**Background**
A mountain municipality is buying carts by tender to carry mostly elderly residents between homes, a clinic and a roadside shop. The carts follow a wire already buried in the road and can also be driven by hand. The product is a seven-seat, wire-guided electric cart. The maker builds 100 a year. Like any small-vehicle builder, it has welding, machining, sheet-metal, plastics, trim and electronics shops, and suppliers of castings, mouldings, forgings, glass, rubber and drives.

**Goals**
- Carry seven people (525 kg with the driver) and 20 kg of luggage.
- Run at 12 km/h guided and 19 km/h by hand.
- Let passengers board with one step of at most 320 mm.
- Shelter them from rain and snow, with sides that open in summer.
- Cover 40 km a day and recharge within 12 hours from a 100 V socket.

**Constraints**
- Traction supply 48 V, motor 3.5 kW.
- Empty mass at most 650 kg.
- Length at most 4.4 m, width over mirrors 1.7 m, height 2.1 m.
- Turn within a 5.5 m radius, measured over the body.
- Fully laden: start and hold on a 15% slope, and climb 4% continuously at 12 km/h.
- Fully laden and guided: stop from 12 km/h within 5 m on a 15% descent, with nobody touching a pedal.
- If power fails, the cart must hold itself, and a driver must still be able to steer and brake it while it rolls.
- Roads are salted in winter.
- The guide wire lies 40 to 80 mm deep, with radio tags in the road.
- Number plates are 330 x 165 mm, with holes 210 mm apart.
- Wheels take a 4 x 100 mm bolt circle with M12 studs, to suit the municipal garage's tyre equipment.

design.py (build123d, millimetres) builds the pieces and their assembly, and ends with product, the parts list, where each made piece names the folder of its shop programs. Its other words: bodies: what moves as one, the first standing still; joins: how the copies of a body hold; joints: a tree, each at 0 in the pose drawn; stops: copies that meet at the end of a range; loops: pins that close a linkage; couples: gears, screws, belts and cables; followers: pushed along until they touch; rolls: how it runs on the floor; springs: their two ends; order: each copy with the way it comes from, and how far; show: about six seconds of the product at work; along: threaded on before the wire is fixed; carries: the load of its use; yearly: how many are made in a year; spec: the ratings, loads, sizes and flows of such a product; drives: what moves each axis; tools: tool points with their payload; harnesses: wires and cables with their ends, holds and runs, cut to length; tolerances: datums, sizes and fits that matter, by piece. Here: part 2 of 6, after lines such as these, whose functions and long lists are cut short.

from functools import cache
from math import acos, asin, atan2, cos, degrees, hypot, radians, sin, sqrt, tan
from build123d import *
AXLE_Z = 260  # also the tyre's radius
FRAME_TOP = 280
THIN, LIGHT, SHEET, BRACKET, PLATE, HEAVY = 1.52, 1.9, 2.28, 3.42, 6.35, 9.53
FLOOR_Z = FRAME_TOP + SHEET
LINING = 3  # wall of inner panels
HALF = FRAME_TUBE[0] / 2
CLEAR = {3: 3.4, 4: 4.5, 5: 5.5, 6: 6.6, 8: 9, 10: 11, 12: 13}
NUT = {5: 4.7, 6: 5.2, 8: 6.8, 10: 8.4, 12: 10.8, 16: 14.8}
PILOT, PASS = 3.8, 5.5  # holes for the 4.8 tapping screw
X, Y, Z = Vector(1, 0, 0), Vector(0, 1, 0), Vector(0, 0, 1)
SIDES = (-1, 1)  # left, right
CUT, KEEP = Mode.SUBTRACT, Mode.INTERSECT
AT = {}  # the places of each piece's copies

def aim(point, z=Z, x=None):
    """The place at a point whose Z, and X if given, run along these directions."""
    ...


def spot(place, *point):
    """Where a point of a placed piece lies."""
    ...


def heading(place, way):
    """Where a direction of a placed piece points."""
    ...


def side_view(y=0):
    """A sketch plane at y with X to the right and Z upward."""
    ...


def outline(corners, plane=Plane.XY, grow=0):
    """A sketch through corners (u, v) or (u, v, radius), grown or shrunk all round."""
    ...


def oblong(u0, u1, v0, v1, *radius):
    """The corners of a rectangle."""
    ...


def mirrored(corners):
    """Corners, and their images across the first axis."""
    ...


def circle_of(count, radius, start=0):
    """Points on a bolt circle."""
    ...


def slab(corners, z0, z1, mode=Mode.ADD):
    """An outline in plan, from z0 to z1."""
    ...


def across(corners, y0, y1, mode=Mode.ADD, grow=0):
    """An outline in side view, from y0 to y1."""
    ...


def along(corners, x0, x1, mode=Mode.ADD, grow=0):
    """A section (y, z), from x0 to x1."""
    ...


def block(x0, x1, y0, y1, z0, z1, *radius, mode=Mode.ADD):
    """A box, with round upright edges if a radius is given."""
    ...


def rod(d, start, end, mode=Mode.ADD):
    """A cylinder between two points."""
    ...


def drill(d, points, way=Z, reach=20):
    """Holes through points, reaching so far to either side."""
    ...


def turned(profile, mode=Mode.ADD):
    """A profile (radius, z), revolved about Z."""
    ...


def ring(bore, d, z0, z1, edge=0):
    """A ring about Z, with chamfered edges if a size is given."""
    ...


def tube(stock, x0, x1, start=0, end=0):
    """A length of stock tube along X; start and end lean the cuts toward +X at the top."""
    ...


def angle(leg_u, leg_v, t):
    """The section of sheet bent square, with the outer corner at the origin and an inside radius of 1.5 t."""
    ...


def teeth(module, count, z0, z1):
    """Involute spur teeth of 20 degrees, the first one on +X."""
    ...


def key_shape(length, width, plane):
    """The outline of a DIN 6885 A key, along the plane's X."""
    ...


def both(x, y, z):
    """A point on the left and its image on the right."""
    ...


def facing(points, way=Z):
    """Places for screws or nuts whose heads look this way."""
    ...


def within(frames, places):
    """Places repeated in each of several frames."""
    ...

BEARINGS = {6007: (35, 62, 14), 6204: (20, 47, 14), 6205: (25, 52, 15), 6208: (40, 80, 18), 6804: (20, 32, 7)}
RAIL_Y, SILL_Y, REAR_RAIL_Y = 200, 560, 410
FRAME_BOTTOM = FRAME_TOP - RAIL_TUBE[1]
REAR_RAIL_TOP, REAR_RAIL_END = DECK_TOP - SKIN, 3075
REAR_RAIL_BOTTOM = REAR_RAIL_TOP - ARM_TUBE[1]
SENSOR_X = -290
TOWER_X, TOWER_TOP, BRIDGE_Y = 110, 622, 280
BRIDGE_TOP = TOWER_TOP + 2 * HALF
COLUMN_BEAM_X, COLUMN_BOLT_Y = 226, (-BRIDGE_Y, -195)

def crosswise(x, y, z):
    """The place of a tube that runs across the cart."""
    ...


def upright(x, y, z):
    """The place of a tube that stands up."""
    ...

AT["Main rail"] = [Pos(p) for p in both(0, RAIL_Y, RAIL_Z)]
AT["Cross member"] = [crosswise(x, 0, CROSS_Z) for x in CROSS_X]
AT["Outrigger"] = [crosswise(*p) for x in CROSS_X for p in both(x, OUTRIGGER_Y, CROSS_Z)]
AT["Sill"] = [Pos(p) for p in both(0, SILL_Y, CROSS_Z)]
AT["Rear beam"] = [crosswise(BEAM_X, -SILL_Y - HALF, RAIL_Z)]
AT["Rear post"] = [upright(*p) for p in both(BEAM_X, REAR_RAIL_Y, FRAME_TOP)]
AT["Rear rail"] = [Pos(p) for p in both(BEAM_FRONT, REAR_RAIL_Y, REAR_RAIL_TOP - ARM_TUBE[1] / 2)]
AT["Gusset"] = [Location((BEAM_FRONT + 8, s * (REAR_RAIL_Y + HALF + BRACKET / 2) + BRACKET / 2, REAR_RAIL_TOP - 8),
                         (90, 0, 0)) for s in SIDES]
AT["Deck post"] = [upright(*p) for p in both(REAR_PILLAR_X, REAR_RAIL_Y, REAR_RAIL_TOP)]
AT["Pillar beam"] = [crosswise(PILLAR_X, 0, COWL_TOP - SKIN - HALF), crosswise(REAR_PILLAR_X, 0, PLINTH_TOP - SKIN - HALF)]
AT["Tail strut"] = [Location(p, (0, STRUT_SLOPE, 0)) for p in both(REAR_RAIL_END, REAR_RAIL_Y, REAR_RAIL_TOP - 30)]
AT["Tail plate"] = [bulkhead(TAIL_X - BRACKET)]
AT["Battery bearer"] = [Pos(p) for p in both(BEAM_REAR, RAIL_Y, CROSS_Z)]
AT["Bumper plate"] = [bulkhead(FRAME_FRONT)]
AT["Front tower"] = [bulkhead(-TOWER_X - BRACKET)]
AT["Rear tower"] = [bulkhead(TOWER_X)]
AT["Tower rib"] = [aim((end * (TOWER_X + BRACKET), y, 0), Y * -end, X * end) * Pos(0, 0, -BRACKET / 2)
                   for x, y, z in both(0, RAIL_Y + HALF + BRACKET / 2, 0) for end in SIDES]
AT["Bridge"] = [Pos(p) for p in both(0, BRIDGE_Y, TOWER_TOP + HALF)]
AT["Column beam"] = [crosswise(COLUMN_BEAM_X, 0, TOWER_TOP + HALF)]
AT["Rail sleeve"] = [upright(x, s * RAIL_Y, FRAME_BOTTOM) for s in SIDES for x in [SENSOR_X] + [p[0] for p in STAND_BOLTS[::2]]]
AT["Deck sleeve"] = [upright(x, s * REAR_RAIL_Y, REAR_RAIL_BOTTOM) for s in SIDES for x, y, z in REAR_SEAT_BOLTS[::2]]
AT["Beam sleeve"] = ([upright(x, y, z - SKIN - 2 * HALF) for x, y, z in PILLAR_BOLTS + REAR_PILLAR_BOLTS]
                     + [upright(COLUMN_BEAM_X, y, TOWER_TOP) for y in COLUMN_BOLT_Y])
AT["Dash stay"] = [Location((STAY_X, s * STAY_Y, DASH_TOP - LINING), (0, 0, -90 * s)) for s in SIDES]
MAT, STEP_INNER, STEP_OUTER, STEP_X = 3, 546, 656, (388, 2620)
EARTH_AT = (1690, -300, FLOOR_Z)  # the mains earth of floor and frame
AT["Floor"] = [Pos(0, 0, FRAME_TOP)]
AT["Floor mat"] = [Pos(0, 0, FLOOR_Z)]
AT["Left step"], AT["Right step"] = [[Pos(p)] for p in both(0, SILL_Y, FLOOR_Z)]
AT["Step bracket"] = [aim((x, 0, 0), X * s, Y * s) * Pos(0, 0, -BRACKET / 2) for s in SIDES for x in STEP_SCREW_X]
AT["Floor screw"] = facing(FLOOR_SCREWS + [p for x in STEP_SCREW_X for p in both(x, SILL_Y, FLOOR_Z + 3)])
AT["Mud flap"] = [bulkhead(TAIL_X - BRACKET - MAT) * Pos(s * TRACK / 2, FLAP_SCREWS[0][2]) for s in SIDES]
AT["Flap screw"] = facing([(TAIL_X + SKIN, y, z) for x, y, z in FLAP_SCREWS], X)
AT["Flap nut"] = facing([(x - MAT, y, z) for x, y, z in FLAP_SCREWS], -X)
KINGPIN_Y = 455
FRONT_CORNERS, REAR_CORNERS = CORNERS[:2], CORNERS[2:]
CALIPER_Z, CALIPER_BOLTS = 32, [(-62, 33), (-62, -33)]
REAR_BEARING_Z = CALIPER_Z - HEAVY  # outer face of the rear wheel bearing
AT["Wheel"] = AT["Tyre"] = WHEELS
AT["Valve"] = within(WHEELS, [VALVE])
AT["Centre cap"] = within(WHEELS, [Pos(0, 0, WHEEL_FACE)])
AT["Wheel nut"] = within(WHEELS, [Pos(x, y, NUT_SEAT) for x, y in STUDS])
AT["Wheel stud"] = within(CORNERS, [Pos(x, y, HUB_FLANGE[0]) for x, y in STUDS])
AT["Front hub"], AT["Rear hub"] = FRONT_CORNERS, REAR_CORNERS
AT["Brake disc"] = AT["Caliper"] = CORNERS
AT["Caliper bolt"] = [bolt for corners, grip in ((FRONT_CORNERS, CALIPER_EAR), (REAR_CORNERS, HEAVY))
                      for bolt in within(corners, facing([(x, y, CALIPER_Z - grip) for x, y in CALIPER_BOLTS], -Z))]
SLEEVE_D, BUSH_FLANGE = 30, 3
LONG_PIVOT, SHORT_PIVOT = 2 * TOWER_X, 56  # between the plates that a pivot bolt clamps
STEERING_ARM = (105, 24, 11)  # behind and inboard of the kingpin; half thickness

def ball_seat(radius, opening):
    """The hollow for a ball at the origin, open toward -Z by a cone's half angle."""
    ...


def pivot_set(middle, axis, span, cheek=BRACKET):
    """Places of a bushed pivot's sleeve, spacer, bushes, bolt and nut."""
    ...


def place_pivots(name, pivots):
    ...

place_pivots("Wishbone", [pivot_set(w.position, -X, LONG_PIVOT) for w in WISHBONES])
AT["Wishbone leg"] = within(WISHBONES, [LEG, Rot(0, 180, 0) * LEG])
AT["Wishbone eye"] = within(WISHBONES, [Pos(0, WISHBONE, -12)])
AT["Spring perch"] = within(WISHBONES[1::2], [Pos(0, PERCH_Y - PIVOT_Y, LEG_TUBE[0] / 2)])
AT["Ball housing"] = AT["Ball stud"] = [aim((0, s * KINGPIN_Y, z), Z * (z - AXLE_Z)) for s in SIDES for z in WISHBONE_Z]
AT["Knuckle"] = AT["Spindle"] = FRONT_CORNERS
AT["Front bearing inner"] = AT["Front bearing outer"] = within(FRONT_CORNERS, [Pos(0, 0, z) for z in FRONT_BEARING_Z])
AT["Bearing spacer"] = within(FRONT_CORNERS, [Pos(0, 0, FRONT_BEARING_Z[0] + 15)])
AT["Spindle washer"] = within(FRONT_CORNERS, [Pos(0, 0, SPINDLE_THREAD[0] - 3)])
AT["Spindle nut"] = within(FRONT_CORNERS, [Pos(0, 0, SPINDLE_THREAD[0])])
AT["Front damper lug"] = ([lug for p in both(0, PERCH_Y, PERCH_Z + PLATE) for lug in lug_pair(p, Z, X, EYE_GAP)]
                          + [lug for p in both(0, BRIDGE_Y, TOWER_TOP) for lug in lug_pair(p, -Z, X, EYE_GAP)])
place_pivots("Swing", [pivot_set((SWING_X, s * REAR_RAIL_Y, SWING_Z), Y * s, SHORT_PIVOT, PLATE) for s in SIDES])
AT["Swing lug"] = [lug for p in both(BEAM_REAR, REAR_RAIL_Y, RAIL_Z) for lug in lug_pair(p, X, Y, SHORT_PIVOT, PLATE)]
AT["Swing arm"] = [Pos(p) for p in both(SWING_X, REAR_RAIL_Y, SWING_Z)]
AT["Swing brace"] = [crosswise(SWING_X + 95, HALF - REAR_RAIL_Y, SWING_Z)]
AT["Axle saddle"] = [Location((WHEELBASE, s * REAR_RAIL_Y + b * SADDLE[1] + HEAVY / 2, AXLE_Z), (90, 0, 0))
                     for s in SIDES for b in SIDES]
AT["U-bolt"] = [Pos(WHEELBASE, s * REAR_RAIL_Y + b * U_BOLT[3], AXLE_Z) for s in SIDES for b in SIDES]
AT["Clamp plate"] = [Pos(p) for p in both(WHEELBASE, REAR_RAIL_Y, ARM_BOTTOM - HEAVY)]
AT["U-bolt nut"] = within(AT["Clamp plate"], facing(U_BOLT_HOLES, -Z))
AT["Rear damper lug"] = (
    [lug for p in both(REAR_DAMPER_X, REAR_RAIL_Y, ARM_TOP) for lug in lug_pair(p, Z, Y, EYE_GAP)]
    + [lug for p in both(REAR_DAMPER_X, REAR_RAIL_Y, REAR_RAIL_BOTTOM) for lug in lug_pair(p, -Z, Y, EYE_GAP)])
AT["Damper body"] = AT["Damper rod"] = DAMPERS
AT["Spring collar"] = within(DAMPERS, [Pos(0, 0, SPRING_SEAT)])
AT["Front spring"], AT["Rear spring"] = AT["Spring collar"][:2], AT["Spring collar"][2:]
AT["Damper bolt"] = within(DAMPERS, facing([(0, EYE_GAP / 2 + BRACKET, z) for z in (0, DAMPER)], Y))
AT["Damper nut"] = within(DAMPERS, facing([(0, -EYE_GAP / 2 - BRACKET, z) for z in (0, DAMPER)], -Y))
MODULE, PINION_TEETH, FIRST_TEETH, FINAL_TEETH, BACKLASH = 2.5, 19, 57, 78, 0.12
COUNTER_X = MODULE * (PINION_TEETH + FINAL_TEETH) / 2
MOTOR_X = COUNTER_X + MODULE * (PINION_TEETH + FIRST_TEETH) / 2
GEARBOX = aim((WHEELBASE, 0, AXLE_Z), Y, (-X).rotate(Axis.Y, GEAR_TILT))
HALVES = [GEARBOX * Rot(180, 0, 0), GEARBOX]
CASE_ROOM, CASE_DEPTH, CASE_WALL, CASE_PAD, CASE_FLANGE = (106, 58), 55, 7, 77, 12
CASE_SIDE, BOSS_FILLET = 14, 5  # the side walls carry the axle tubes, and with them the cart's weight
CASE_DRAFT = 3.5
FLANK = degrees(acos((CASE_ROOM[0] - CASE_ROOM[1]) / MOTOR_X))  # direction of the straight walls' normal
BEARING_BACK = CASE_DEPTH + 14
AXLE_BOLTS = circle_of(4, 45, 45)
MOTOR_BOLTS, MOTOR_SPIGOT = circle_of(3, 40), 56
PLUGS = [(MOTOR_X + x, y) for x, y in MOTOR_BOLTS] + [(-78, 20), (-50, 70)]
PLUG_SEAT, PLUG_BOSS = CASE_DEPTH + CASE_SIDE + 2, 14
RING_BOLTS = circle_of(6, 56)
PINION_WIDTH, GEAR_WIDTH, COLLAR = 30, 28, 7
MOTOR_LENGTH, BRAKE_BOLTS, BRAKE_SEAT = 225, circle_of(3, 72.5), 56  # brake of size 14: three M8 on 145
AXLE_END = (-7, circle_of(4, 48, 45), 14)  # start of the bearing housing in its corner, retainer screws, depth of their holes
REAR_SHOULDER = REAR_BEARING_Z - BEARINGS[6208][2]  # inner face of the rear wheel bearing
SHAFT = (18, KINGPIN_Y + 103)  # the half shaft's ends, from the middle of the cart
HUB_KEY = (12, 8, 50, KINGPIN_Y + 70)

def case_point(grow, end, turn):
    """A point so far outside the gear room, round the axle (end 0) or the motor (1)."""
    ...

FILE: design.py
CASE_BOLTS = [p for s in SIDES for p in (
    case_point(17, 0, s * 155), case_point(17, 0, s * 105), case_point(17, 1, s * 35),
    *[case_point(17, 0, s * FLANK) * (1 - f) + case_point(17, 1, s * FLANK) * f for f in (0.22, 0.76)])]
CASE_DOWELS = [case_point(17, 0, 180), case_point(17, 1, 0)]


def case_prism(grow, z0, z1, edge):
    """The case's pear-shaped outline with draft and a round upper edge."""
    with BuildPart() as prism:
        with BuildSketch(Plane.XY.offset(z0)):
            with BuildLine():
                ThreePointArc(*[case_point(grow, 0, a) for a in (FLANK, 180, -FLANK)])
                ThreePointArc(*[case_point(grow, 1, a) for a in (FLANK, 0, -FLANK)])
                for a in (FLANK, -FLANK):
                    Line(case_point(grow, 0, a), case_point(grow, 1, a))
            make_face()
        extrude(amount=z1 - z0, dir=Z)
        draft(prism.faces().sort_by(Axis.Z)[1:-1], Plane.XY, CASE_DRAFT)
        fillet(prism.faces().sort_by(Axis.Z)[-1].edges(), edge)
    return prism.part


def case_casting(motor, stock=0):
    """A case half before it is bored, with so much stock on its joint face and pads."""
    bosses = [((0, 0), 59, CASE_PAD + stock), ((COUNTER_X, 0), 33, CASE_PAD - 2)]
    bosses += [((MOTOR_X, 0), 52, CASE_PAD + stock)] if motor else [(p, PLUG_BOSS, PLUG_SEAT + stock) for p in PLUGS]
    with BuildPart() as casting:
        add(case_prism(CASE_WALL, -stock, CASE_DEPTH + CASE_SIDE, 9))
        add(case_prism(27, -stock, CASE_FLANGE, 2))
        for middle, r, top in bosses:
            with Locations((*middle, CASE_DEPTH)):
                Cone(r, r - (top - CASE_DEPTH) * tan(radians(CASE_DRAFT)), top - CASE_DEPTH,
                     align=(Align.CENTER, Align.CENTER, Align.MIN))
        fillet(casting.edges().filter_by(GeomType.CIRCLE).sort_by_distance((0, 0, CASE_DEPTH + CASE_SIDE))[0], BOSS_FILLET)
        add(case_prism(0, -10, CASE_DEPTH, 4), mode=CUT)
    return casting.part


@cache
def make_case(motor):
    with BuildPart() as case:
        add(case_casting(motor))
        drill(BEARINGS[6007][1], [(0, 0)], reach=90)
        drill(BEARINGS[6204][1], [(COUNTER_X, 0)], reach=BEARING_BACK)
        drill(36, [(COUNTER_X, 0)], reach=BEARING_BACK + 1)
        drill(10, AXLE_BOLTS, reach=90)
        drill(8 if motor else CLEAR[8], CASE_BOLTS)
        drill(6, CASE_DOWELS)
        if motor:
            drill(MOTOR_SPIGOT, [(MOTOR_X, 0)], reach=90)
            drill(CLEAR[8], [(MOTOR_X + x, y) for x, y in MOTOR_BOLTS], reach=90)
        else:
            drill(12, PLUGS, reach=90)
    return case.part


def keyed_bore(d, width, depth):
    """A bore with its DIN 6885 keyway."""
    drill(d, [(0, 0)], reach=60)
    block(0, d / 2 + depth, -width / 2, width / 2, -60, 60, mode=CUT)


KEYWAYS = {14: (5, 2.3), 16: (5, 2.3), 20: (6, 2.8)}


@cache
def make_gear(module, count, width, bore):
    with BuildPart() as gear:
        teeth(module, count, 0, width)
        keyed_bore(bore, *KEYWAYS[bore])
    return gear.part


@cache
def make_final_gear():
    with BuildPart() as gear:
        teeth(MODULE, FINAL_TEETH, 0, GEAR_WIDTH)
        drill(88, [(0, 0)], reach=40)
        drill(8, RING_BOLTS, reach=40)
    return gear.part


COUNTER_KEY = (6, 6, 28, COLLAR + 16)  # DIN 6885 B


@cache
def make_countershaft():
    width, height, length, middle = COUNTER_KEY
    half = [(13, COLLAR), (10, COLLAR), (10, BEARING_BACK - 1), (9, BEARING_BACK), (0, BEARING_BACK)]
    with BuildPart() as shaft:
        turned(mirrored(half))
        for s in SIDES:
            extrude(key_shape(length + width, width, Plane((6.5, 0, s * middle), x_dir=Z, z_dir=X)), 2 * height, mode=CUT)
    return shaft.part


RING_SEAT = -COLLAR - 1 - GEAR_WIDTH


@cache
def make_differential_carrier():
    with BuildPart() as carrier:
        half = [(43.98, 46), (22, 48), (22, CASE_DEPTH), (17.5, CASE_DEPTH), (17.5, BEARING_BACK), (12.6, BEARING_BACK),
                (12.6, 41), (37, 41)]
        turned(mirrored(half))
        ring(80, 132, RING_SEAT - 10, RING_SEAT)
        drill(CLEAR[8], [(x, y, RING_SEAT) for x, y in RING_BOLTS])
        drill(44, [(0, 0, 15)], Y, 50)
        rod(14, (-40, 0, 0), (40, 0, 0))  # cross pin
        Box(24, 24, 2 * SHAFT[0] - 6.4)  # thrust block
        for s in SIDES:  # the two bevel pinions
            with Locations(aim((s * 27, 0, 0), X * s)):
                Cone(12, 21, 14)
    return carrier.part


SHAFT_FLATS = (19, 24)  # across, length


@cache
def make_side_gear():
    with BuildPart() as gear:
        turned([(0, SHAFT[0] - 3), (22, SHAFT[0] - 3), (34, 23), (34, 28), (20, 32), (20, 40.8), (0, 40.8)])
        with BuildSketch(Plane.XY.offset(SHAFT[0] - 1)):
            Circle(12.55)
            Rectangle(30, SHAFT_FLATS[0] + 0.1, mode=KEEP)
        extrude(amount=30, mode=CUT)
    return gear.part


@cache
def make_half_shaft():
    width, height, length, middle = HUB_KEY
    flats, run = SHAFT_FLATS
    seat = KINGPIN_Y + REAR_SHOULDER
    with BuildPart() as shaft:  # it swells toward the wheel, as its bending does
        turned([(0, SHAFT[0]), (12.5, SHAFT[0]), (12.5, 100), (18, seat - 4, 4), (24, seat - 4), (24, seat), (20, seat, 1),
                (20, SHAFT[1]), (0, SHAFT[1])])
        for s in SIDES:
            along([(s * flats / 2, 0), (s * flats / 2, SHAFT[0] + run + 7, 7), (s * 30, SHAFT[0] + run + 7), (s * 30, 0)],
                  -20, 20, CUT)
        extrude(key_shape(length, width, Plane((15, 0, middle), x_dir=Z, z_dir=X)), height, mode=CUT)
        drill(10, [(0, 0, SHAFT[1])], reach=25)
    return shaft.part


@cache
def make_axle_flange():
    z0, z1 = BEARING_BACK, CASE_PAD + 12
    with BuildPart() as flange:
        turned([(26, z0), (30.5, z0), (30.97, z0 + 0.5), (30.97, CASE_PAD), (57, CASE_PAD), (57, z1 - 1), (56, z1), (16, z1),
                (16, z0 + 9), (20, z0 + 9), (20, z0 + 2), (26, z0 + 2)])
        drill(CLEAR[10], AXLE_BOLTS, reach=100)
    return flange.part


@cache
def make_axle_end():
    z0, z1 = AXLE_END[0], REAR_BEARING_Z
    with BuildPart() as housing:
        turned([(21, z0), (32, z0), (56, z0 + 14), (56, z1), (40.5, z1), (40, z1 - 0.5), (40, REAR_SHOULDER),
                (30, REAR_SHOULDER), (30, z0 + 6), (21, z0 + 6)])
        drill(8, [(x, y, z1) for x, y in AXLE_END[1]], reach=AXLE_END[2])
    return housing.part


@cache
def make_caliper_plate():
    with BuildPart() as plate:
        block(-77, 50, -48, 48, 0, HEAVY, 12)
        drill(64, [(0, 0)])
        drill(CLEAR[8], AXLE_END[1])
        drill(CLEAR[8], CALIPER_BOLTS)
    return plate.part


MOTOR = GEARBOX * Pos(MOTOR_X, 0, CASE_PAD)
MOTOR_UP = heading(MOTOR.inverse(), Z)
PHASE_STUDS = [MOTOR_UP * 100 + Z * z for z in (60, 100, 140)]


@cache
def make_motor_stator():
    with BuildPart() as motor:
        turned([(12.6, -4), (MOTOR_SPIGOT / 2, -4), (MOTOR_SPIGOT / 2, 0), (85, 0, 6), (85, 24), (80, 24), (80, 200), (85, 200),
                (85, MOTOR_LENGTH, 6), (12.6, MOTOR_LENGTH), (12.6, 195), (45.5, 195), (45.5, 30), (12.6, 30)])
        with Locations((0, 0, 112)), PolarLocations(81, 20):
            Box(7, 4, 176)  # cooling ribs
        for stud in PHASE_STUDS:
            rod(24, stud - MOTOR_UP * 25, stud)
            rod(8, stud, stud + MOTOR_UP * 12)
        sockets("Motor stator")
        drill(8, MOTOR_BOLTS, reach=18)
        drill(8, [(x, y, MOTOR_LENGTH) for x, y in BRAKE_BOLTS], reach=18)
    return motor.part


def shaft_key(d, z0, z1):
    """The key that comes in a bought unit's shaft."""
    width, depth = KEYWAYS[d]
    block(0, d / 2 + depth - 0.3, -width / 2, width / 2, z0, z1)


ROTOR_END = COLLAR - CASE_PAD


@cache
def make_motor_rotor():
    seat = ROTOR_END + PINION_WIDTH - 1
    with BuildPart() as rotor:
        turned([(0, ROTOR_END), (10, ROTOR_END), (10, seat), (12.5, seat), (12.5, 30.2), (45, 30.2), (45, 194.8),
                (12.5, 194.8), (12.5, MOTOR_LENGTH + 1), (10, MOTOR_LENGTH + 1), (10, MOTOR_LENGTH + 30),
                (0, MOTOR_LENGTH + 30)])
        shaft_key(20, ROTOR_END + 3, seat - 3)
        shaft_key(20, MOTOR_LENGTH + 4, MOTOR_LENGTH + 26)
        drill(8, [(0, 0, ROTOR_END)])
    return rotor.part


@cache
def make_holding_brake():
    with BuildPart() as brake:
        turned([(26, 0), (82.5, 0), (82.5, 11), (80, 11), (80, 28), (82.5, 28), (82.5, 66, 2), (26, 66), (26, 21), (63, 21),
                (63, 11), (26, 11)])
        sockets("Holding brake")
        drill(CLEAR[8], BRAKE_BOLTS, reach=70)
        drill(14, [(x, y, BRAKE_SEAT + 20) for x, y in BRAKE_BOLTS])
    return brake.part


@cache
def make_brake_rotor():
    with BuildPart() as rotor:
        turned([(0, 1), (24, 1), (24, 11.2), (62, 11.2), (62, 20.8), (24, 20.8), (24, 31), (0, 31)])
        keyed_bore(20, *KEYWAYS[20])
    return rotor.part


COUNTER = GEARBOX * Pos(COUNTER_X, 0, 0)
AT["Left case"], AT["Right case"] = HALVES[:1], HALVES[1:]
AT["Case screw"] = within(HALVES[:1], [Pos(p + Z * CASE_FLANGE) for p in CASE_BOLTS])
AT["Case dowel"] = within([GEARBOX], [Pos(p - Z * 10) for p in CASE_DOWELS])
AT["Plug seal"] = [HALVES[0] * Pos(x, y, PLUG_SEAT) for x, y in PLUGS]
AT["Breather"], AT["Oil plug"] = [within(seals, [Pos(0, 0, 1.5)]) for seals in (AT["Plug seal"][:1], AT["Plug seal"][1:])]
AT["Differential carrier"] = [GEARBOX]
AT["Axle flange"] = HALVES
AT["Final gear"] = [GEARBOX * Pos(0, 0, RING_SEAT)]
AT["Final gear bolt"] = within([GEARBOX], facing([(x, y, RING_SEAT - 10) for x, y in RING_BOLTS], -Z))
AT["Carrier bearing inner"] = AT["Carrier bearing outer"] = within(HALVES, [Pos(0, 0, CASE_DEPTH)])
AT["Counter bearing inner"] = AT["Counter bearing outer"] = within(HALVES, [Pos(COUNTER_X, 0, CASE_DEPTH)])
AT["Countershaft"] = [COUNTER]
AT["Counter key"] = [COUNTER * aim((6.5, 0, s * COUNTER_KEY[3]), X, Z) for s in SIDES]
AT["Pinion"] = [COUNTER * Pos(0, 0, -COLLAR - PINION_WIDTH), MOTOR * Pos(0, 0, ROTOR_END - 1)]
AT["First gear"] = [COUNTER * Pos(0, 0, COLLAR)]
AT["Gear spacer"] = within(HALVES, [Pos(COUNTER_X, 0, COLLAR + PINION_WIDTH)])
AT["Motor stator"] = AT["Motor rotor"] = [MOTOR]
AT["Motor screw"] = within([MOTOR], facing([(x, y, CASE_DEPTH - CASE_PAD) for x, y in MOTOR_BOLTS], -Z))
AT["Pinion washer"] = [MOTOR * Pos(0, 0, ROTOR_END - 3)]
AT["Pinion bolt"] = [MOTOR * aim((0, 0, ROTOR_END - 3), -Z)]
AT["Holding brake"] = AT["Holding brake rotor"] = [MOTOR * Pos(0, 0, MOTOR_LENGTH)]
AT["Holding brake screw"] = within([MOTOR], [Pos(x, y, MOTOR_LENGTH + BRAKE_SEAT) for x, y in BRAKE_BOLTS])
AT["Axle flange bolt"] = within(HALVES, [Pos(x, y, CASE_PAD + 12) for x, y in AXLE_BOLTS])
AT["Oil seal"] = within(HALVES, [Pos(0, 0, BEARING_BACK + 2)])
AT["Axle tube"] = within(HALVES, [upright(0, 0, CASE_PAD + 12)])
AT["Axle end"] = REAR_CORNERS
AT["Half shaft"] = AT["Side gear"] = within(REAR_CORNERS, [Pos(0, 0, -KINGPIN_Y)])
AT["Hub key"] = within(AT["Half shaft"], [aim((15, 0, HUB_KEY[3]), X, Z)])
AT["Rear bearing inner"] = AT["Rear bearing outer"] = within(REAR_CORNERS, [Pos(0, 0, REAR_SHOULDER)])
AT["Caliper plate"] = within(REAR_CORNERS, [Pos(0, 0, REAR_BEARING_Z)])
AT["Retainer screw"] = within(REAR_CORNERS, [Pos(x, y, CALIPER_Z) for x, y in AXLE_END[1]])
AT["Hub washer"] = within(REAR_CORNERS, [Pos(0, 0, 104)])
AT["Hub bolt"] = within(REAR_CORNERS, [Pos(0, 0, 104 + PLATE)])

# ---------------------------------------------------------------- steering
WHEEL_RAKE, STEERING_WHEEL_D, COLUMN_LENGTH = 38, 350, 524
# rack, servo and clutch
RACK_X, RACK_Z, RACK_BALL_Y, RACK_TRAVEL, STEERING_LOCK = 78, 305, 265, 70, 540
RACK_FOOT_Y, SOCKET = (-60, 100), 22
RACK_HALF = RACK_BALL_Y - SOCKET - RACK_TRAVEL
BELLOWS = (150, RACK_BALL_Y - 6)
CARDAN, PINION_FOOT = Vector(167, -240, 700), Vector(RACK_X - 20, -115, RACK_Z)
COLUMN_WAY, PINION_WAY = Z.rotate(Axis.Y, WHEEL_RAKE), (CARDAN - PINION_FOOT).normalized()
COLUMN, PINION = aim(CARDAN, COLUMN_WAY), aim(PINION_FOOT, PINION_WAY)
CROSS_ARM = COLUMN_WAY.cross(PINION_WAY).normalized()
YOKES = [aim(CARDAN, COLUMN_WAY, CROSS_ARM), aim(CARDAN, -PINION_WAY, PINION_WAY.cross(CROSS_ARM))]
LOWER_SHAFT = (CARDAN - PINION_FOOT).length - 160  # from the cross to the clutch
YOKE_END, PIN_IN = 38, 12
SHAFT_TUBE, SHAFT_SEAT, JACKET = (20, 2.5), (16, 28), (62, 440)
STEER_MODULE, STEER_TEETH, SERVO_TEETH, STEER_WIDTH = 1.5, 48, 24, 15
SERVO_OFFSET = STEER_MODULE * (STEER_TEETH + SERVO_TEETH) / 2
TOWER_FACE, STEER_GEAR_Z = 70, 85
TOWER_SCREWS, SERVO_SCREWS, CLUTCH_SCREW = [(0, -28), (0, 28)], circle_of(4, 24, 45), (-18, 48)
SERVO_SHOULDER = STEER_GEAR_Z - TOWER_FACE
COVER_ROOMS = [(0, 39.5, 25), (-SERVO_OFFSET, 29.5, 25), (-SERVO_OFFSET, 12, 30)]  # middle, radius, height
COVER_WALL, COVER_SCREWS = 2, [(-42, -36), (-42, 36)]
SERVO_END, SERVO_WASHER = SERVO_SHOULDER + 13, (5.3, 20, 1.2)
TIE_ROD_ENDS = [(Vector(RACK_X, s * RACK_BALL_Y, RACK_Z), Vector(STEERING_ARM[0], s * (KINGPIN_Y - STEERING_ARM[1]), RACK_Z))
                for s in SIDES]
TIE_ROD = (TIE_ROD_ENDS[0][1] - TIE_ROD_ENDS[0][0]).length
TIE_STUD, TIE_THREAD = RACK_Z - AXLE_Z - STEERING_ARM[2], 14
RACK = Pos(RACK_X, 0, RACK_Z)
PINION_TOWER = RACK.inverse() * PINION


@cache
def make_rack_housing():
    on = lambda *p: spot(PINION_TOWER, *p)
    with BuildPart() as housing:
        rod(36, (0, -RACK_HALF, 0), (0, RACK_HALF, 0))
        rod(42, on(0, 0, -24), on(0, 0, TOWER_FACE - 5))
        extrude(outline(oblong(-22, 22, -36, 36, 16), Plane(PINION_TOWER).offset(TOWER_FACE)), 14, dir=-PINION_WAY)
        for y in RACK_FOOT_Y:
            block(0, TOWER_X - RACK_X, y - 15, y + 15, -14, 14)
            drill(10, [(TOWER_X - RACK_X, y)], X, 18)
        drill(22.1, [(0, 0)], Y, RACK_HALF)
        rod(16.1, on(0, 0, -18.1), on(0, 0, TOWER_FACE), CUT)
        rod(30.1, on(0, 0, 44.9), on(0, 0, 55.1), CUT)
        drill(6, [on(*p, TOWER_FACE) for p in TOWER_SCREWS], PINION_WAY, 14)
    return housing.part


@cache
def make_rack_bar():
    with BuildPart() as socket:
        rod(30, (0, 0, -6), (0, 0, SOCKET))
        ball_seat(10, 62)
    with BuildPart() as bar:
        rod(22, (0, SOCKET - RACK_BALL_Y, 0), (0, RACK_BALL_Y - SOCKET, 0))
        with Locations(*[aim((0, s * RACK_BALL_Y, 0), Y * -s) for s in SIDES]):
            add(socket.part)
    return bar.part


@cache
def make_steering_pinion():
    with BuildPart() as pinion:
        turned([(0, -18), (8, -18), (8, 45), (15, 45), (15, 55), (8, 55), (8, TOWER_FACE + 1), (11, TOWER_FACE + 1),
                (11, STEER_GEAR_Z), (8, STEER_GEAR_Z), (8, 130), (0, 130)])
        shaft_key(16, STEER_GEAR_Z + 1, 128)
    return pinion.part


@cache
def make_tie_rod():
    with BuildPart() as tie:
        turned([(0, -8), (16, -8), (16, 13, 5), (0, 13)])
        rod(18, (-60, 0, 0), (0, 0, 0))
        rod(11, (-TIE_ROD, 0, 0), (-60, 0, 0))
        with Locations(Location((-TIE_ROD, 0, 0), (0, 90, 0))):
            Sphere(10)
        ball_seat(10, 55)
    return tie.part


@cache
def make_tie_rod_stud():
    with BuildPart() as stud:
        Sphere(10)
        turned([(0, -TIE_STUD), (13, -TIE_STUD), (11, -17), (5.5, -15), (5.5, 0), (0, 0)])
        drill(12, [(0, 0, -TIE_STUD)], reach=TIE_THREAD)
    return stud.part


@cache
def make_bellows():
    length, folds = BELLOWS[1] - BELLOWS[0], 12
    wave = [(19 + 3.5 * (k % 2), 10 + (length - 26) * k / folds) for k in range(folds + 1)]
    inside = [(18, 0), (18, 8), *wave, (15, length - 10), (15, length)]
    with BuildPart() as bellows:
        turned(inside + [(r + 1.5, z) for r, z in reversed(inside)])
    return bellows.part


@cache
def make_servo_case():
    with BuildPart() as case:
        turned([(0, -185), (28, -185, 4), (28, -62), (30, -62), (30, 0), (16, 0), (16, 3), (9.05, 3), (9.05, -20),
                (14, -20), (14, -30), (0, -30)])
        sockets("Steering servo")
        drill(5, SERVO_SCREWS, reach=12)
    return case.part


@cache
def make_servo_shaft():
    with BuildPart() as shaft:
        turned([(0, -29.9), (13.9, -29.9), (13.9, -20.1), (9, -20.1), (9, SERVO_SHOULDER), (7, SERVO_SHOULDER),
                (7, SERVO_END), (0, SERVO_END)])
        shaft_key(14, SERVO_SHOULDER + 1, SERVO_END - 1)
        drill(5, [(0, 0, SERVO_END)], reach=12)
    return shaft.part


def servo_holes(x, y):
    drill(32.3, [(x, y)])
    drill(CLEAR[5], [(x + u, y + v) for u, v in SERVO_SCREWS])


@cache
def make_servo_plate():
    with BuildPart() as plate:
        slab([(42, -46, 40), (42, 28, 36), (-8, 60, 8), (-30, 60, 8), (-SERVO_OFFSET - 32, 28, 16),
              (-SERVO_OFFSET - 32, -46, 32)], 0, PLATE)
        drill(26, [(0, 0)])
        drill(CLEAR[6], TOWER_SCREWS + [CLUTCH_SCREW])
        drill(PASS, COVER_SCREWS)
        servo_holes(-SERVO_OFFSET, 0)
    return plate.part


@cache
def make_gear_cover():
    """Keeps the grease on the steering gears, and grit and ice out of their mesh."""
    with BuildPart() as cover:
        for x, r, height in COVER_ROOMS:
            rod(2 * (r + COVER_WALL), (x, 0, 0), (x, 0, height + COVER_WALL))
        (x, y0), (_, y1) = COVER_SCREWS
        block(x - 6, x + 6, y0 - 6, y1 + 6, 0, 14, 5)  # screw bosses
        for x, r, height in COVER_ROOMS:
            rod(2 * r, (x, 0, 0), (x, 0, height), CUT)
        drill(38, [(0, 0)], reach=40)  # clutch hub
        drill(PILOT, COVER_SCREWS)
    return cover.part


@cache
def make_clutch_coil():
    x, y = CLUTCH_SCREW
    with BuildPart() as coil:
        ring(30.2, 66, 106, 130)
        block(x - 7, x + 7, 22, y, 110, 120)  # torque arm
        rod(14, (x, y, TOWER_FACE + PLATE), (x, y, 120))
        sockets("Clutch coil")
        drill(6, [(x, y, TOWER_FACE + PLATE)], reach=14)
    return coil.part


@cache
def make_clutch_rotor():
    z = STEER_GEAR_Z + STEER_WIDTH
    with BuildPart() as rotor:
        turned([(8, z), (18, z), (18, 105.8), (15, 105.8), (15, 130.3), (33, 130.3), (33, 146), (14, 150), (14, 160), (8, 160),
                (8, 184), (0, 184), (0, 131), (8, 131)])
        block(0, 10.3, -2.5, 2.5, z, 131, mode=CUT)
        drill(6, [(0, 0, 160 + PIN_IN)], heading(PINION.inverse() * YOKES[1], X))
    return rotor.part


@cache
def make_yoke():
    with BuildPart() as yoke:
        along([(-7, -8, 6.5), (7, -8, 6.5), (7, 30), (-7, 30)], -20, 20)
        block(-15, 15, -10, 10, -10, 23, mode=CUT)
        turned([(0, 24), (11, 24), (11, YOKE_END), (8, YOKE_END), (8, YOKE_END + 22), (0, YOKE_END + 22)])
        drill(9, [(0, 0)], X, 25)
        drill(6, [(0, 0, YOKE_END + PIN_IN)], X)
    return yoke.part


@cache
def make_cardan_cross():
    with BuildPart() as cross:
        Box(13, 13, 13)
        for way in (X, -X, Y, -Y):
            rod(11, way * 6, way * 14.9)
            rod(8.94, way * 14, way * 20)
    return cross.part


@cache
def make_steering_shaft(length):
    with BuildPart() as shaft:
        tube(SHAFT_TUBE, 0, length)
        drill(SHAFT_SEAT[0], [(0, 0), (length, 0)], X, SHAFT_SEAT[1])
        drill(6, [(PIN_IN, 0), (length - PIN_IN, 0)])
    return shaft.part


@cache
def make_column_jacket():
    half = (JACKET[1] - JACKET[0]) / 2
    with BuildPart() as jacket:
        turned(mirrored([(15, half - 7), (16, half - 7), (16, half - 0.5), (16.5, half), (19, half)]))
    return jacket.part


COLUMN_TOP = JACKET[1] + 34
COLUMN_POST = (CARDAN.Z + (COLUMN_BEAM_X - CARDAN.X) / tan(radians(WHEEL_RAKE)) - 19 / sin(radians(WHEEL_RAKE))
               - BRIDGE_TOP - PLATE)


@cache
def make_column_foot():
    with BuildPart() as foot:
        block(-24, 24, COLUMN_BOLT_Y[0] - 16 - CARDAN.Y, COLUMN_BOLT_Y[1] + 16 - CARDAN.Y, 0, PLATE, 6)
        drill(CLEAR[8], [(0, y - CARDAN.Y) for y in COLUMN_BOLT_Y])
    return foot.part


@cache
def make_steering_wheel():
    rim, hub = STEERING_WHEEL_D / 2 - 14, JACKET[1] + 1 - COLUMN_LENGTH
    with BuildPart() as wheel:
        turned(oblong(rim - 14, rim + 14, -15, 15, 13))
        turned([(0, hub), (22, hub), (22, hub + 30), (50, -44), (50, -6, 8), (0, -6)])
        for turn in (0, 105, -105):
            rod(20, Vector(35, 0, -28).rotate(Axis.Z, turn), Vector(rim, 0, -1).rotate(Axis.Z, turn))
        drill(20, [(0, 0, hub)], reach=COLUMN_TOP - JACKET[1] - 1)
        drill(6, [(0, 0, COLUMN_TOP - PIN_IN - COLUMN_LENGTH)], heading(COLUMN.inverse() * YOKES[0], X), 30)
    return wheel.part


STEERING_SERVO = PINION * Pos(-SERVO_OFFSET, 0, TOWER_FACE)
SERVO_TURN = Rot(0, 0, 180 / SERVO_TEETH)
AT["Rack housing"] = AT["Rack bar"] = [RACK]
AT["Rack bolt"] = facing([(TOWER_X + BRACKET, y, RACK_Z) for y in RACK_FOOT_Y], X)
AT["Steering pinion"] = AT["Clutch coil"] = AT["Clutch rotor"] = [PINION]
AT["Tie rod"] = [aim(outer, Z, outer - inner) for inner, outer in TIE_ROD_ENDS]
AT["Tie rod stud"] = [Pos(outer) for inner, outer in TIE_ROD_ENDS]
AT["Tie rod bolt"] = facing([(outer.X, outer.Y, AXLE_Z - STEERING_ARM[2]) for inner, outer in TIE_ROD_ENDS], -Z)
AT["Rack bellows"] = [aim((RACK_X, s * BELLOWS[0], RACK_Z), Y * s) for s in SIDES]
AT["Servo plate"] = [PINION * Pos(0, 0, TOWER_FACE)]
AT["Servo plate screw"] = within([PINION], [Pos(*p, TOWER_FACE + PLATE) for p in TOWER_SCREWS]
                                 + [aim((*CLUTCH_SCREW, TOWER_FACE), -Z)])
AT["Steering servo"], AT["Steering servo shaft"] = [STEERING_SERVO], [STEERING_SERVO * SERVO_TURN]
AT["Steering servo screw"] = within([STEERING_SERVO], [Pos(*p, PLATE) for p in SERVO_SCREWS])
AT["Servo gear"] = [STEERING_SERVO * SERVO_TURN * Pos(0, 0, SERVO_SHOULDER)]
AT["Steering gear"] = [PINION * Pos(0, 0, STEER_GEAR_Z)]
AT["Gear cover"] = [PINION * Pos(0, 0, TOWER_FACE + PLATE)]
AT["Gear cover screw"] = within(AT["Servo plate"], facing(COVER_SCREWS, -Z))
AT["Yoke"] = YOKES
AT["Cardan cross"] = [aim(CARDAN, PINION_WAY, CROSS_ARM)]
AT["Column shaft"], AT["Lower shaft"] = [[yoke * upright(0, 0, YOKE_END)] for yoke in YOKES]
AT["Shaft pin"] = [yoke * aim((-10, 0, z), X) for yoke, z in (
    (YOKES[0], YOKE_END + PIN_IN), (YOKES[1], YOKE_END + PIN_IN), (YOKES[1], LOWER_SHAFT - PIN_IN))]
AT["Steering wheel pin"] = [YOKES[0] * aim((-20, 0, COLUMN_TOP - PIN_IN), X)]
AT["Column jacket"] = [COLUMN * Pos(0, 0, sum(JACKET) / 2)]
AT["Column bearing inner"] = AT["Column bearing outer"] = [COLUMN * Pos(0, 0, z) for z in (JACKET[0], JACKET[1] - 7)]
AT["Column post"] = [upright(COLUMN_BEAM_X, CARDAN.Y, BRIDGE_TOP + PLATE)]
AT["Column foot"] = [Pos(COLUMN_BEAM_X, CARDAN.Y, BRIDGE_TOP)]
AT["Column bolt"] = facing([(COLUMN_BEAM_X, y, BRIDGE_TOP + PLATE) for y in COLUMN_BOLT_Y])
AT["Column nut"] = facing([(COLUMN_BEAM_X, y, TOWER_TOP) for y in COLUMN_BOLT_Y], -Z)
AT["Steering wheel"] = [COLUMN * Pos(0, 0, COLUMN_LENGTH)]

# ---------------------------------------------------------------- pedals, master cylinder and brake motor
BULKHEAD_X = TOWER_X + BRACKET
PEDAL_X, PEDAL_Y, PEDAL_Z, PEDAL_TRAVEL = 175, -90, 595, 25
PUSH_PIN = (10, -44)  # from the pivot; the pad is six times as far out
PUSHROD_Z = PEDAL_Z + PUSH_PIN[1]
PISTON_STROKE = PUSH_PIN[0] - PUSH_PIN[1] * tan(radians(PEDAL_TRAVEL) - atan2(PUSH_PIN[0], -PUSH_PIN[1]))
PEDAL_BACK, PEDAL_END = [(40, -40), (150, -190)], [(170, -182), (181, -201)]
PEDAL = Location((PEDAL_X, PEDAL_Y, PEDAL_Z), (90, 0, 0))  # X rearward, Y upward
LEVER, LEVER_PIN = 12.7, (12, 80)
BRAKE_SERVO = PEDAL * Pos(0, 0, -82)
CYLINDER_SCREWS = [(BULKHEAD_X, PEDAL_Y + s * 21, PUSHROD_Z) for s in SIDES]
CLEVIS = PEDAL_X + PUSH_PIN[0] - TOWER_X
RETURN_SPRING = (20, 2, CLEVIS - 34)
ACCELERATOR, ACCELERATOR_TRAVEL = Vector(145, 50, 520), 15
ACCELERATOR_SCREWS = [(TOWER_X, ACCELERATOR.Y + s * 18, ACCELERATOR.Z) for s in SIDES]


def beside(line, share, distance):
    """The point so far to the left of a line, a share of the way along it."""
    a, b = map(Vector, line)
    return a + (b - a) * share + Z.cross(b - a).normalized() * distance


LEVER_TIP = beside(PEDAL_BACK, 0.35, LEVER_PIN[0] / 2)  # the pin only pushes: under the foot the pedal leaves it behind
PAD = PEDAL * aim(beside(PEDAL_END, 0.5, 0), beside(PEDAL_END, 0, 1) - Vector(PEDAL_END[0]), Z)


@cache
def make_brake_pedal():
    with BuildPart() as pedal:
        slab([(-24, 24, 22), (24, 24, 22), (*PEDAL_BACK[0], 60), (*PEDAL_BACK[1], 12), *PEDAL_END, (145, -220, 30),
              (-8, -62, 30), (-24, -10, 20)], 0, PLATE)
        drill(SLEEVE_D, [(0, 0)])
        extrude(key_shape(13, 8.2, Plane((*PUSH_PIN, 0), x_dir=(*PUSH_PIN, 0))), PLATE, mode=CUT)
    return pedal.part


@cache
def make_pedal_pad(thickness):
    with BuildPart() as pad:
        block(-50, 50, -28, 28, 0, thickness, 10)
    return pad.part


@cache
def make_brake_lever():
    reach = LEVER_TIP.length
    with BuildPart() as lever:
        slab(mirrored([(-20, 22, 18), (reach + 15, 14, 12)]), 0, LEVER)
        keyed_bore(14, *KEYWAYS[14])
        drill(LEVER_PIN[0], [(reach, 0)])
    return lever.part


# the edges of the pedal's lugs that are welded under the column beam and to the bulkhead
LUG_EDGES = [(x - PEDAL_X, z - PEDAL_Z) for x, z in (
    (COLUMN_BEAM_X + HALF, TOWER_TOP - 17), (COLUMN_BEAM_X + HALF, TOWER_TOP), (BULKHEAD_X, TOWER_TOP), (BULKHEAD_X, 530))]


@cache
def make_pedal_lug():
    with BuildPart() as lug:
        slab([*LUG_EDGES, (0, -25, 60)], 0, BRACKET)
        drill(12.2, [(0, 0)])
    return lug.part


@cache
def make_brake_servo_lug():
    with BuildPart() as lug:
        slab([*LUG_EDGES, (24, -32, 20)], 0, BRACKET)
        servo_holes(0, 0)
    return lug.part


@cache
def make_master_cylinder():
    """Z runs along the bore, toward the pedal; X is up."""
    with BuildPart() as cylinder:
        rod(32, (0, 0, -120), (0, 0, 0))
        block(-16, 16, -33, 33, -12, 0, 12)
        rod(20, (0, 0, -70), (28, 0, -70))
        rod(50, (28, 0, -70), (70, 0, -70))  # reservoir
        rod(36, (70, 0, -70), (82, 0, -70))
        rod(19.1, (0, 0, -40 - PISTON_STROKE), (0, 0, -10), CUT)
        sockets("Master cylinder")
        drill(8.1, [(0, 0)])
        drill(6, [(0, y - PEDAL_Y) for x, y, z in CYLINDER_SCREWS], reach=12)
    return cylinder.part


CLEVIS_BASE = (RETURN_SPRING[2], RETURN_SPRING[2] + 7)


@cache
def make_pushrod():
    with BuildPart() as piston:
        turned([(0, -40), (9.5, -40), (9.5, -10), (4, -10), (4, CLEVIS_BASE[1]), (0, CLEVIS_BASE[1])])
    return piston.part


@cache
def make_clevis():
    seat, root = CLEVIS_BASE
    with BuildPart() as clevis:
        rod(22, (0, 0, seat), (0, 0, seat + 3))
        block(-7, 7, -8, 8, seat, CLEVIS + 8)
        block(-8, 8, -3.6, 3.6, root, CLEVIS + 9, mode=CUT)
        drill(8, [(0, 0)], reach=root)
        drill(8, [(0, 0, CLEVIS)], Y)
    return clevis.part


@cache
def make_accelerator_base():
    with BuildPart() as base:
        across([(BULKHEAD_X - ACCELERATOR.X, -28), (22, -28, 20), (22, 28, 20), (BULKHEAD_X - ACCELERATOR.X, 28)], -26, 26)
        with BuildSketch(side_view(6.2)):  # the opening's ends stop the arm
            Circle(16.2)
            for turn in (0, -ACCELERATOR_TRAVEL):
                Rectangle(60, 16, rotation=turn - 33, align=(Align.MIN, Align.CENTER))
        extrude(amount=12.4, mode=CUT)
        sockets("Accelerator base")
        drill(10.1, [(0, 0)], Y, 15)
        drill(6, [(BULKHEAD_X - ACCELERATOR.X, y - ACCELERATOR.Y) for x, y, z in ACCELERATOR_SCREWS], X, 14)
    return base.part


@cache
def make_accelerator_pedal():
    with BuildPart() as pedal:
        rod(32, (0, -6, 0), (0, 6, 0))
        rod(10, (0, -14.8, 0), (0, 14.8, 0))
        block(0, 225, -6, 6, -8, 8)
        with Locations(Location((225, 0, 4), (0, 22, 0))):
            Box(100, 48, 10)
    return pedal.part


place_pivots("Pedal", [pivot_set(PEDAL.position, Y, SHORT_PIVOT)])
MASTER = aim((TOWER_X, PEDAL_Y, PUSHROD_Z), X, Z)
LEVER_TURN = Rot(0, 0, degrees(atan2(LEVER_TIP.Y, LEVER_TIP.X)))
AT["Pedal lug"] = [PEDAL * Pos(0, 0, z) for z in (-SHORT_PIVOT / 2 - BRACKET, SHORT_PIVOT / 2)]
AT["Brake pedal"] = [PEDAL * Pos(0, 0, -PLATE / 2)]
AT["Pedal plate"], AT["Pedal rubber"] = [PAD], [PAD * Pos(0, 0, BRACKET)]
AT["Master cylinder"] = AT["Pushrod"] = AT["Clevis"] = AT["Return spring"] = [MASTER]
AT["Cylinder bolt"] = facing(CYLINDER_SCREWS, X)
AT["Clevis pin"] = [MASTER * aim((0, -8, CLEVIS), Y)]
AT["Brake servo lug"] = AT["Brake servo"] = [BRAKE_SERVO]
AT["Brake servo shaft"] = [BRAKE_SERVO * LEVER_TURN]
AT["Brake servo screw"] = within([BRAKE_SERVO], [Pos(*p, BRACKET) for p in SERVO_SCREWS])
AT["Brake lever"] = [BRAKE_SERVO * LEVER_TURN * Pos(0, 0, SERVO_SHOULDER)]
AT["Lever pin"] = [BRAKE_SERVO * Pos(LEVER_TIP + Z * SERVO_SHOULDER)]
AT["Servo washer"] = [AT["Servo gear"][0] * Pos(0, 0, STEER_WIDTH), BRAKE_SERVO * Pos(0, 0, SERVO_END)]
AT["Servo bolt"] = within(AT["Servo washer"], [Pos(0, 0, SERVO_WASHER[2])])
AT["Accelerator base"] = [Pos(ACCELERATOR)]
AT["Accelerator pedal"] = [Location(ACCELERATOR, (0, 33, 0))]
AT["Accelerator bolt"] = facing(ACCELERATOR_SCREWS, -X)

# ---------------------------------------------------------------- battery and power units
TRAY_TOP = FRAME_TOP + SHEET
POWER_TRAY = (2850, REAR_RAIL_END, REAR_RAIL_Y + HALF - 5)  # x from, to, half width
FOOT, FOOT_WIDTH = 3, 26  # every unit stands on a flange with a screw hole near each corner
# place, then length, width and height of the case
UNITS = {
    "Battery": (Pos(2525, 0, TRAY_TOP), 236, 640, 235),
    "Inverter": (Pos(2935, 110, REAR_RAIL_BOTTOM), 150, 190, 62),
    "Contactor": (Pos(2910, -85, REAR_RAIL_BOTTOM), 60, 70, 62),
    "Disconnect": (Pos(2910, -250, REAR_RAIL_BOTTOM), 70, 110, 62),
    "Converter": (Pos(2935, 310, REAR_RAIL_BOTTOM), 130, 80, 45),
    "Charger": (Pos(1670, -10, FLOOR_Z + LINING), 170, 260, 85),
    "Auxiliary battery": (Pos(1690, 345, FLOOR_Z + LINING), 151, 98, 98),
    "Tag antenna": (Location((560, 0, FRAME_TOP), (180, 0, 0)), 240, 180, 105),
}
TERMINAL, LUG, EARTH_LUG = 10, 2, 1  # height of a terminal's boss, thickness of the cable lugs
TERMINALS = {
    "Battery": {"plus": (85, -280), "minus": (85, -10)},
    "Inverter": {"plus": (-5, -75), "minus": (-55, -75), "U": (-55, 0), "V": (-55, 36), "W": (-55, 72)},
    "Contactor": {"in": (0, -20), "out": (0, 20)},
    "Disconnect": {"in": (0, -38), "out": (0, 38)},
}


def unit_holes(name):
    _, length, width, _ = UNITS[name]
    return [(a * (length / 2 - 15), b * (width / 2 + 16)) for a in SIDES for b in SIDES]


def feet(*names):
    """Where the screws of some units meet what carries them."""
    return [spot(UNITS[name][0], hole) for name in names for hole in unit_holes(name)]


def unit_screws(*names):
    return [UNITS[name][0] * Pos(*hole, FOOT) for name in names for hole in unit_holes(name)]


def terminal(name, pole):
    place, _, _, height = UNITS[name]
    return spot(place, *TERMINALS[name][pole], height + TERMINAL)

@cache
def make_unit(name, fins=0):
    _, length, width, height = UNITS[name]
    with BuildPart() as unit:
        block(-length / 2, length / 2, -width / 2 - FOOT_WIDTH, width / 2 + FOOT_WIDTH, 0, FOOT, 6)
        block(-length / 2, length / 2, -width / 2, width / 2, FOOT, height, 8)
        for k in range(fins):
            x = length / 2 - 10 - 10 * k
            block(x - 3, x + 3, -width, width, height - 14, height, mode=CUT)
        for x, y in TERMINALS.get(name, {}).values():
            rod(22, (x, y, height), (x, y, height + TERMINAL))
            rod(8, (x, y, height), (x, y, height + TERMINAL + 12))
        if name == "Disconnect":
            block(-25, 25, -10, 10, height, height + 26, 5)  # pull-out fuse plug
        sockets(name)
        drill(CLEAR[8] if name == "Battery" else PASS, unit_holes(name))
    return unit.part


@cache
def make_battery_tray():
    place, length, width, _ = UNITS["Battery"]
    half = width / 2 + FOOT_WIDTH + 5
    with BuildPart() as tray:
        for s in SIDES:
            across([(s * (length / 2 + 8 - u), v, *r) for u, v, *r in angle(length / 2 + 8, 30, SHEET)], -half, half)
        drill(CLEAR[8], unit_holes("Battery"))
    return tray.part


POWER_UNITS = ("Inverter", "Contactor", "Disconnect", "Converter")


@cache
def make_power_tray():
    x0, x1, half = POWER_TRAY
    with BuildPart() as tray:
        block(x0, x1, -half, half, 0, LIGHT, 6)
        drill(PILOT, [(p.X, p.Y) for p in feet(*POWER_UNITS)])
    return tray.part


@cache
def make_inlet():
    with BuildPart() as inlet:
        turned([(0, -14), (11, -14), (11, 0), (26, 0), (26, 26, 5), (0, 26)])
    return inlet.part


for unit_name, (unit_place, *_) in UNITS.items():
    AT[unit_name] = [unit_place]
AT["Battery tray"] = [UNITS["Battery"][0] * Pos(0, 0, -SHEET)]
AT["Power tray"] = [Pos(0, 0, REAR_RAIL_BOTTOM - LIGHT)]
AT["Battery bolt"] = unit_screws("Battery")
AT["Battery nut"] = facing([p - Z * SHEET for p in feet("Battery")], -Z)
AT["Power unit screw"] = unit_screws(*POWER_UNITS)
AT["Charger screw"] = unit_screws("Charger", "Auxiliary battery")
AT["Antenna screw"] = facing([p + Z * (SHEET + MAT) for p in feet("Tag antenna")])
AT["Antenna nut"] = unit_screws("Tag antenna")
AT["Earth stud"], AT["Earth nut"] = facing([Vector(EARTH_AT) - Z * SHEET], -Z), facing([EARTH_AT])
AT["Earth lock nut"] = within(AT["Earth nut"], [Pos(0, 0, NUT[6] + EARTH_LUG)])
AT["Terminal nut"] = facing([terminal(name, pole) + Z * LUG for name in TERMINALS for pole in TERMINALS[name]])
AT["Phase nut"] = facing([spot(MOTOR, stud) + Z * LUG for stud in PHASE_STUDS])

# ---------------------------------------------------------------- guide coils, controller and horn
SENSOR_BAR, COIL_Y, COIL_EAR = (90, 80, 6, 480), (-135, 0, 135), 34  # width, height, wall, length
SENSOR_SECTION = [(SENSOR_BAR[0] / 2 - u, -v, *r) for u, v, *r in angle(*SENSOR_BAR[:3])]
COIL_Z = FRAME_BOTTOM - SENSOR_BAR[2]
BOARD = (140, 90, 1.6)
BOARD_HOLES = [(a * 65, b * 40) for a in SIDES for b in SIDES]
BOX = (164, 114, 19, 4, 9)  # length, width, height, floor, height of the board's seats
LID_HOLES = [(a * 76.5, b * 30) for a in SIDES for b in SIDES]
BOX_EARS = [(a * 92, 0) for a in SIDES]
CONTROLLER = aim((-TOWER_X - BRACKET, 0, 500), -X, -Y)
CONTROLLER_SCREWS = [tuple(spot(CONTROLLER, p)) for p in BOX_EARS]
# the board's Micro-Fit sockets: middle and number of pins
SOCKETS = {"J1": (-36, -31, 12), "J2": (0, -31, 6), "J3": (-32, 31, 16), "J4": (20, 31, 8)}
PINOUT = {
    "J1": ["+12V", "GND", "CANH", "ENABLE", "LIGHT", "LEFT", "+12V", "GND", "CANL", "REAR+", "STOP", "RIGHT"],
    "J2": ["COIL_A", "COIL_B", "COIL_C", "MID", "MID", "MID"],
    "J3": ["KEY", "+5V", "PEDAL", "BRAKE", "ENABLE", "CANH", "CLUTCH", "WIPER",
           "GND", "GND", "GND", "CAB+", "CAB+", "CANL", "CAB+", "WIPER+"],
    "J4": ["LIGHT", "LEFT", "RIGHT", "HORN", "LAMP+", "SIGNAL+", "SIGNAL+", "SIGNAL+"],
}
HORN_AT = (-TOWER_X - BRACKET, -60, 350)


@cache
def make_sensor_bar():
    with BuildPart() as bar:
        along(SENSOR_SECTION, -SENSOR_BAR[3] / 2, SENSOR_BAR[3] / 2)
        drill(CLEAR[8], [(s * RAIL_Y, 0) for s in SIDES])
        drill(PILOT, [(y + s * COIL_EAR, 0) for y in COIL_Y for s in SIDES])
    return bar.part


@cache
def make_guide_coil():
    with BuildPart() as coil:
        turned([(0, 0), (22, 0), (22, 62, 5), (0, 62)])
        block(-10, 10, -COIL_EAR - 9, COIL_EAR + 9, 0, FOOT, 8)
        sockets("Guide coil")
        drill(PASS, both(0, COIL_EAR, 0))
    return coil.part


@cache
def make_controller_board():
    length, width, thickness = BOARD
    with BuildPart() as board:
        block(-length / 2, length / 2, -width / 2, width / 2, 0, thickness)
        drill(3.2, BOARD_HOLES)
    return board.part


BOX_ROOM = oblong(-BOARD[0] / 2 - 2, BOARD[0] / 2 + 2, -BOARD[1] / 2 - 3, BOARD[1] / 2 + 3, 5)
BOX_WELLS = [oblong(-59, 59, -BOARD[1] / 2 - 3, BOARD[1] / 2 + 3, 6), oblong(-BOARD[0] / 2 - 2, BOARD[0] / 2 + 2, -34, 34, 6)]


@cache
def make_controller_box():
    length, width, height, floor, seat = BOX
    with BuildPart() as box:
        block(-length / 2, length / 2, -width / 2, width / 2, 0, height)
        block(-length / 2 - 18, length / 2 + 18, -width / 2, width / 2, 0, seat)
        slab(BOX_ROOM, seat, height, CUT)
        for well in BOX_WELLS:
            slab(well, floor, seat, CUT)
        drill(3, BOARD_HOLES, reach=seat)
        drill(3, [(x, y, height) for x, y in LID_HOLES], reach=9)
        drill(5, BOX_EARS)
    return box.part


@cache
def make_controller_lid():
    with BuildPart() as lid:
        block(-BOX[0] / 2, BOX[0] / 2, -BOX[1] / 2, BOX[1] / 2, 0, THIN, 2)
        for x, y, pins in SOCKETS.values():
            block(x - 0.75 * pins - 4, x + 0.75 * pins + 4, y - 8, y + 8, 0, THIN, 2, mode=CUT)
        drill(CLEAR[3], LID_HOLES)
    return lid.part


@cache
def make_horn():
    with BuildPart() as horn:
        turned([(0, -16), (4, -16), (4, 0), (14, 0), (14, 14), (36, 20), (36, 32, 4), (0, 34)])
    return horn.part


AT["Sensor bar"] = [crosswise(SENSOR_X, 0, FRAME_BOTTOM)]
AT["Sensor bar bolt"] = facing(both(SENSOR_X, RAIL_Y, FRAME_TOP))
AT["Sensor bar nut"] = facing(both(SENSOR_X, RAIL_Y, COIL_Z), -Z)
AT["Guide coil"] = facing([(SENSOR_X, y, COIL_Z) for y in COIL_Y], -Z)
AT["Coil screw"] = within(AT["Guide coil"], facing(both(0, COIL_EAR, FOOT)))
AT["Controller box"] = [CONTROLLER]
AT["Controller board"] = [CONTROLLER * Pos(0, 0, BOX[4])]
AT["Controller lid"] = [CONTROLLER * Pos(0, 0, BOX[2])]
AT["Board screw"] = [CONTROLLER * Pos(x, y, BOX[4] + BOARD[2]) for x, y in BOARD_HOLES]
AT["Lid screw"] = [CONTROLLER * Pos(x, y, BOX[2] + THIN) for x, y in LID_HOLES]
AT["Controller screw"] = facing([(-TOWER_X, y, z) for x, y, z in CONTROLLER_SCREWS], X)
AT["Horn"] = facing([HORN_AT], -X)
AT["Horn nut"] = facing([Vector(HORN_AT) + X * BRACKET], X)

# ---------------------------------------------------------------- cowl and lamps
COWL_BOTTOM, COWL_REAR, COWL_HALF, COWL_EDGE = 445, 130, 619, 28
COWL_PLAN = mirrored([(-432, 0, 2200), (-332, COWL_HALF, 70), (400, COWL_HALF)])
COWL_ROWS = [(420, 0), (515, 5), (526, 7), (537, 11), (563, 24), (585, 32), (730, 70)]  # height, set-back
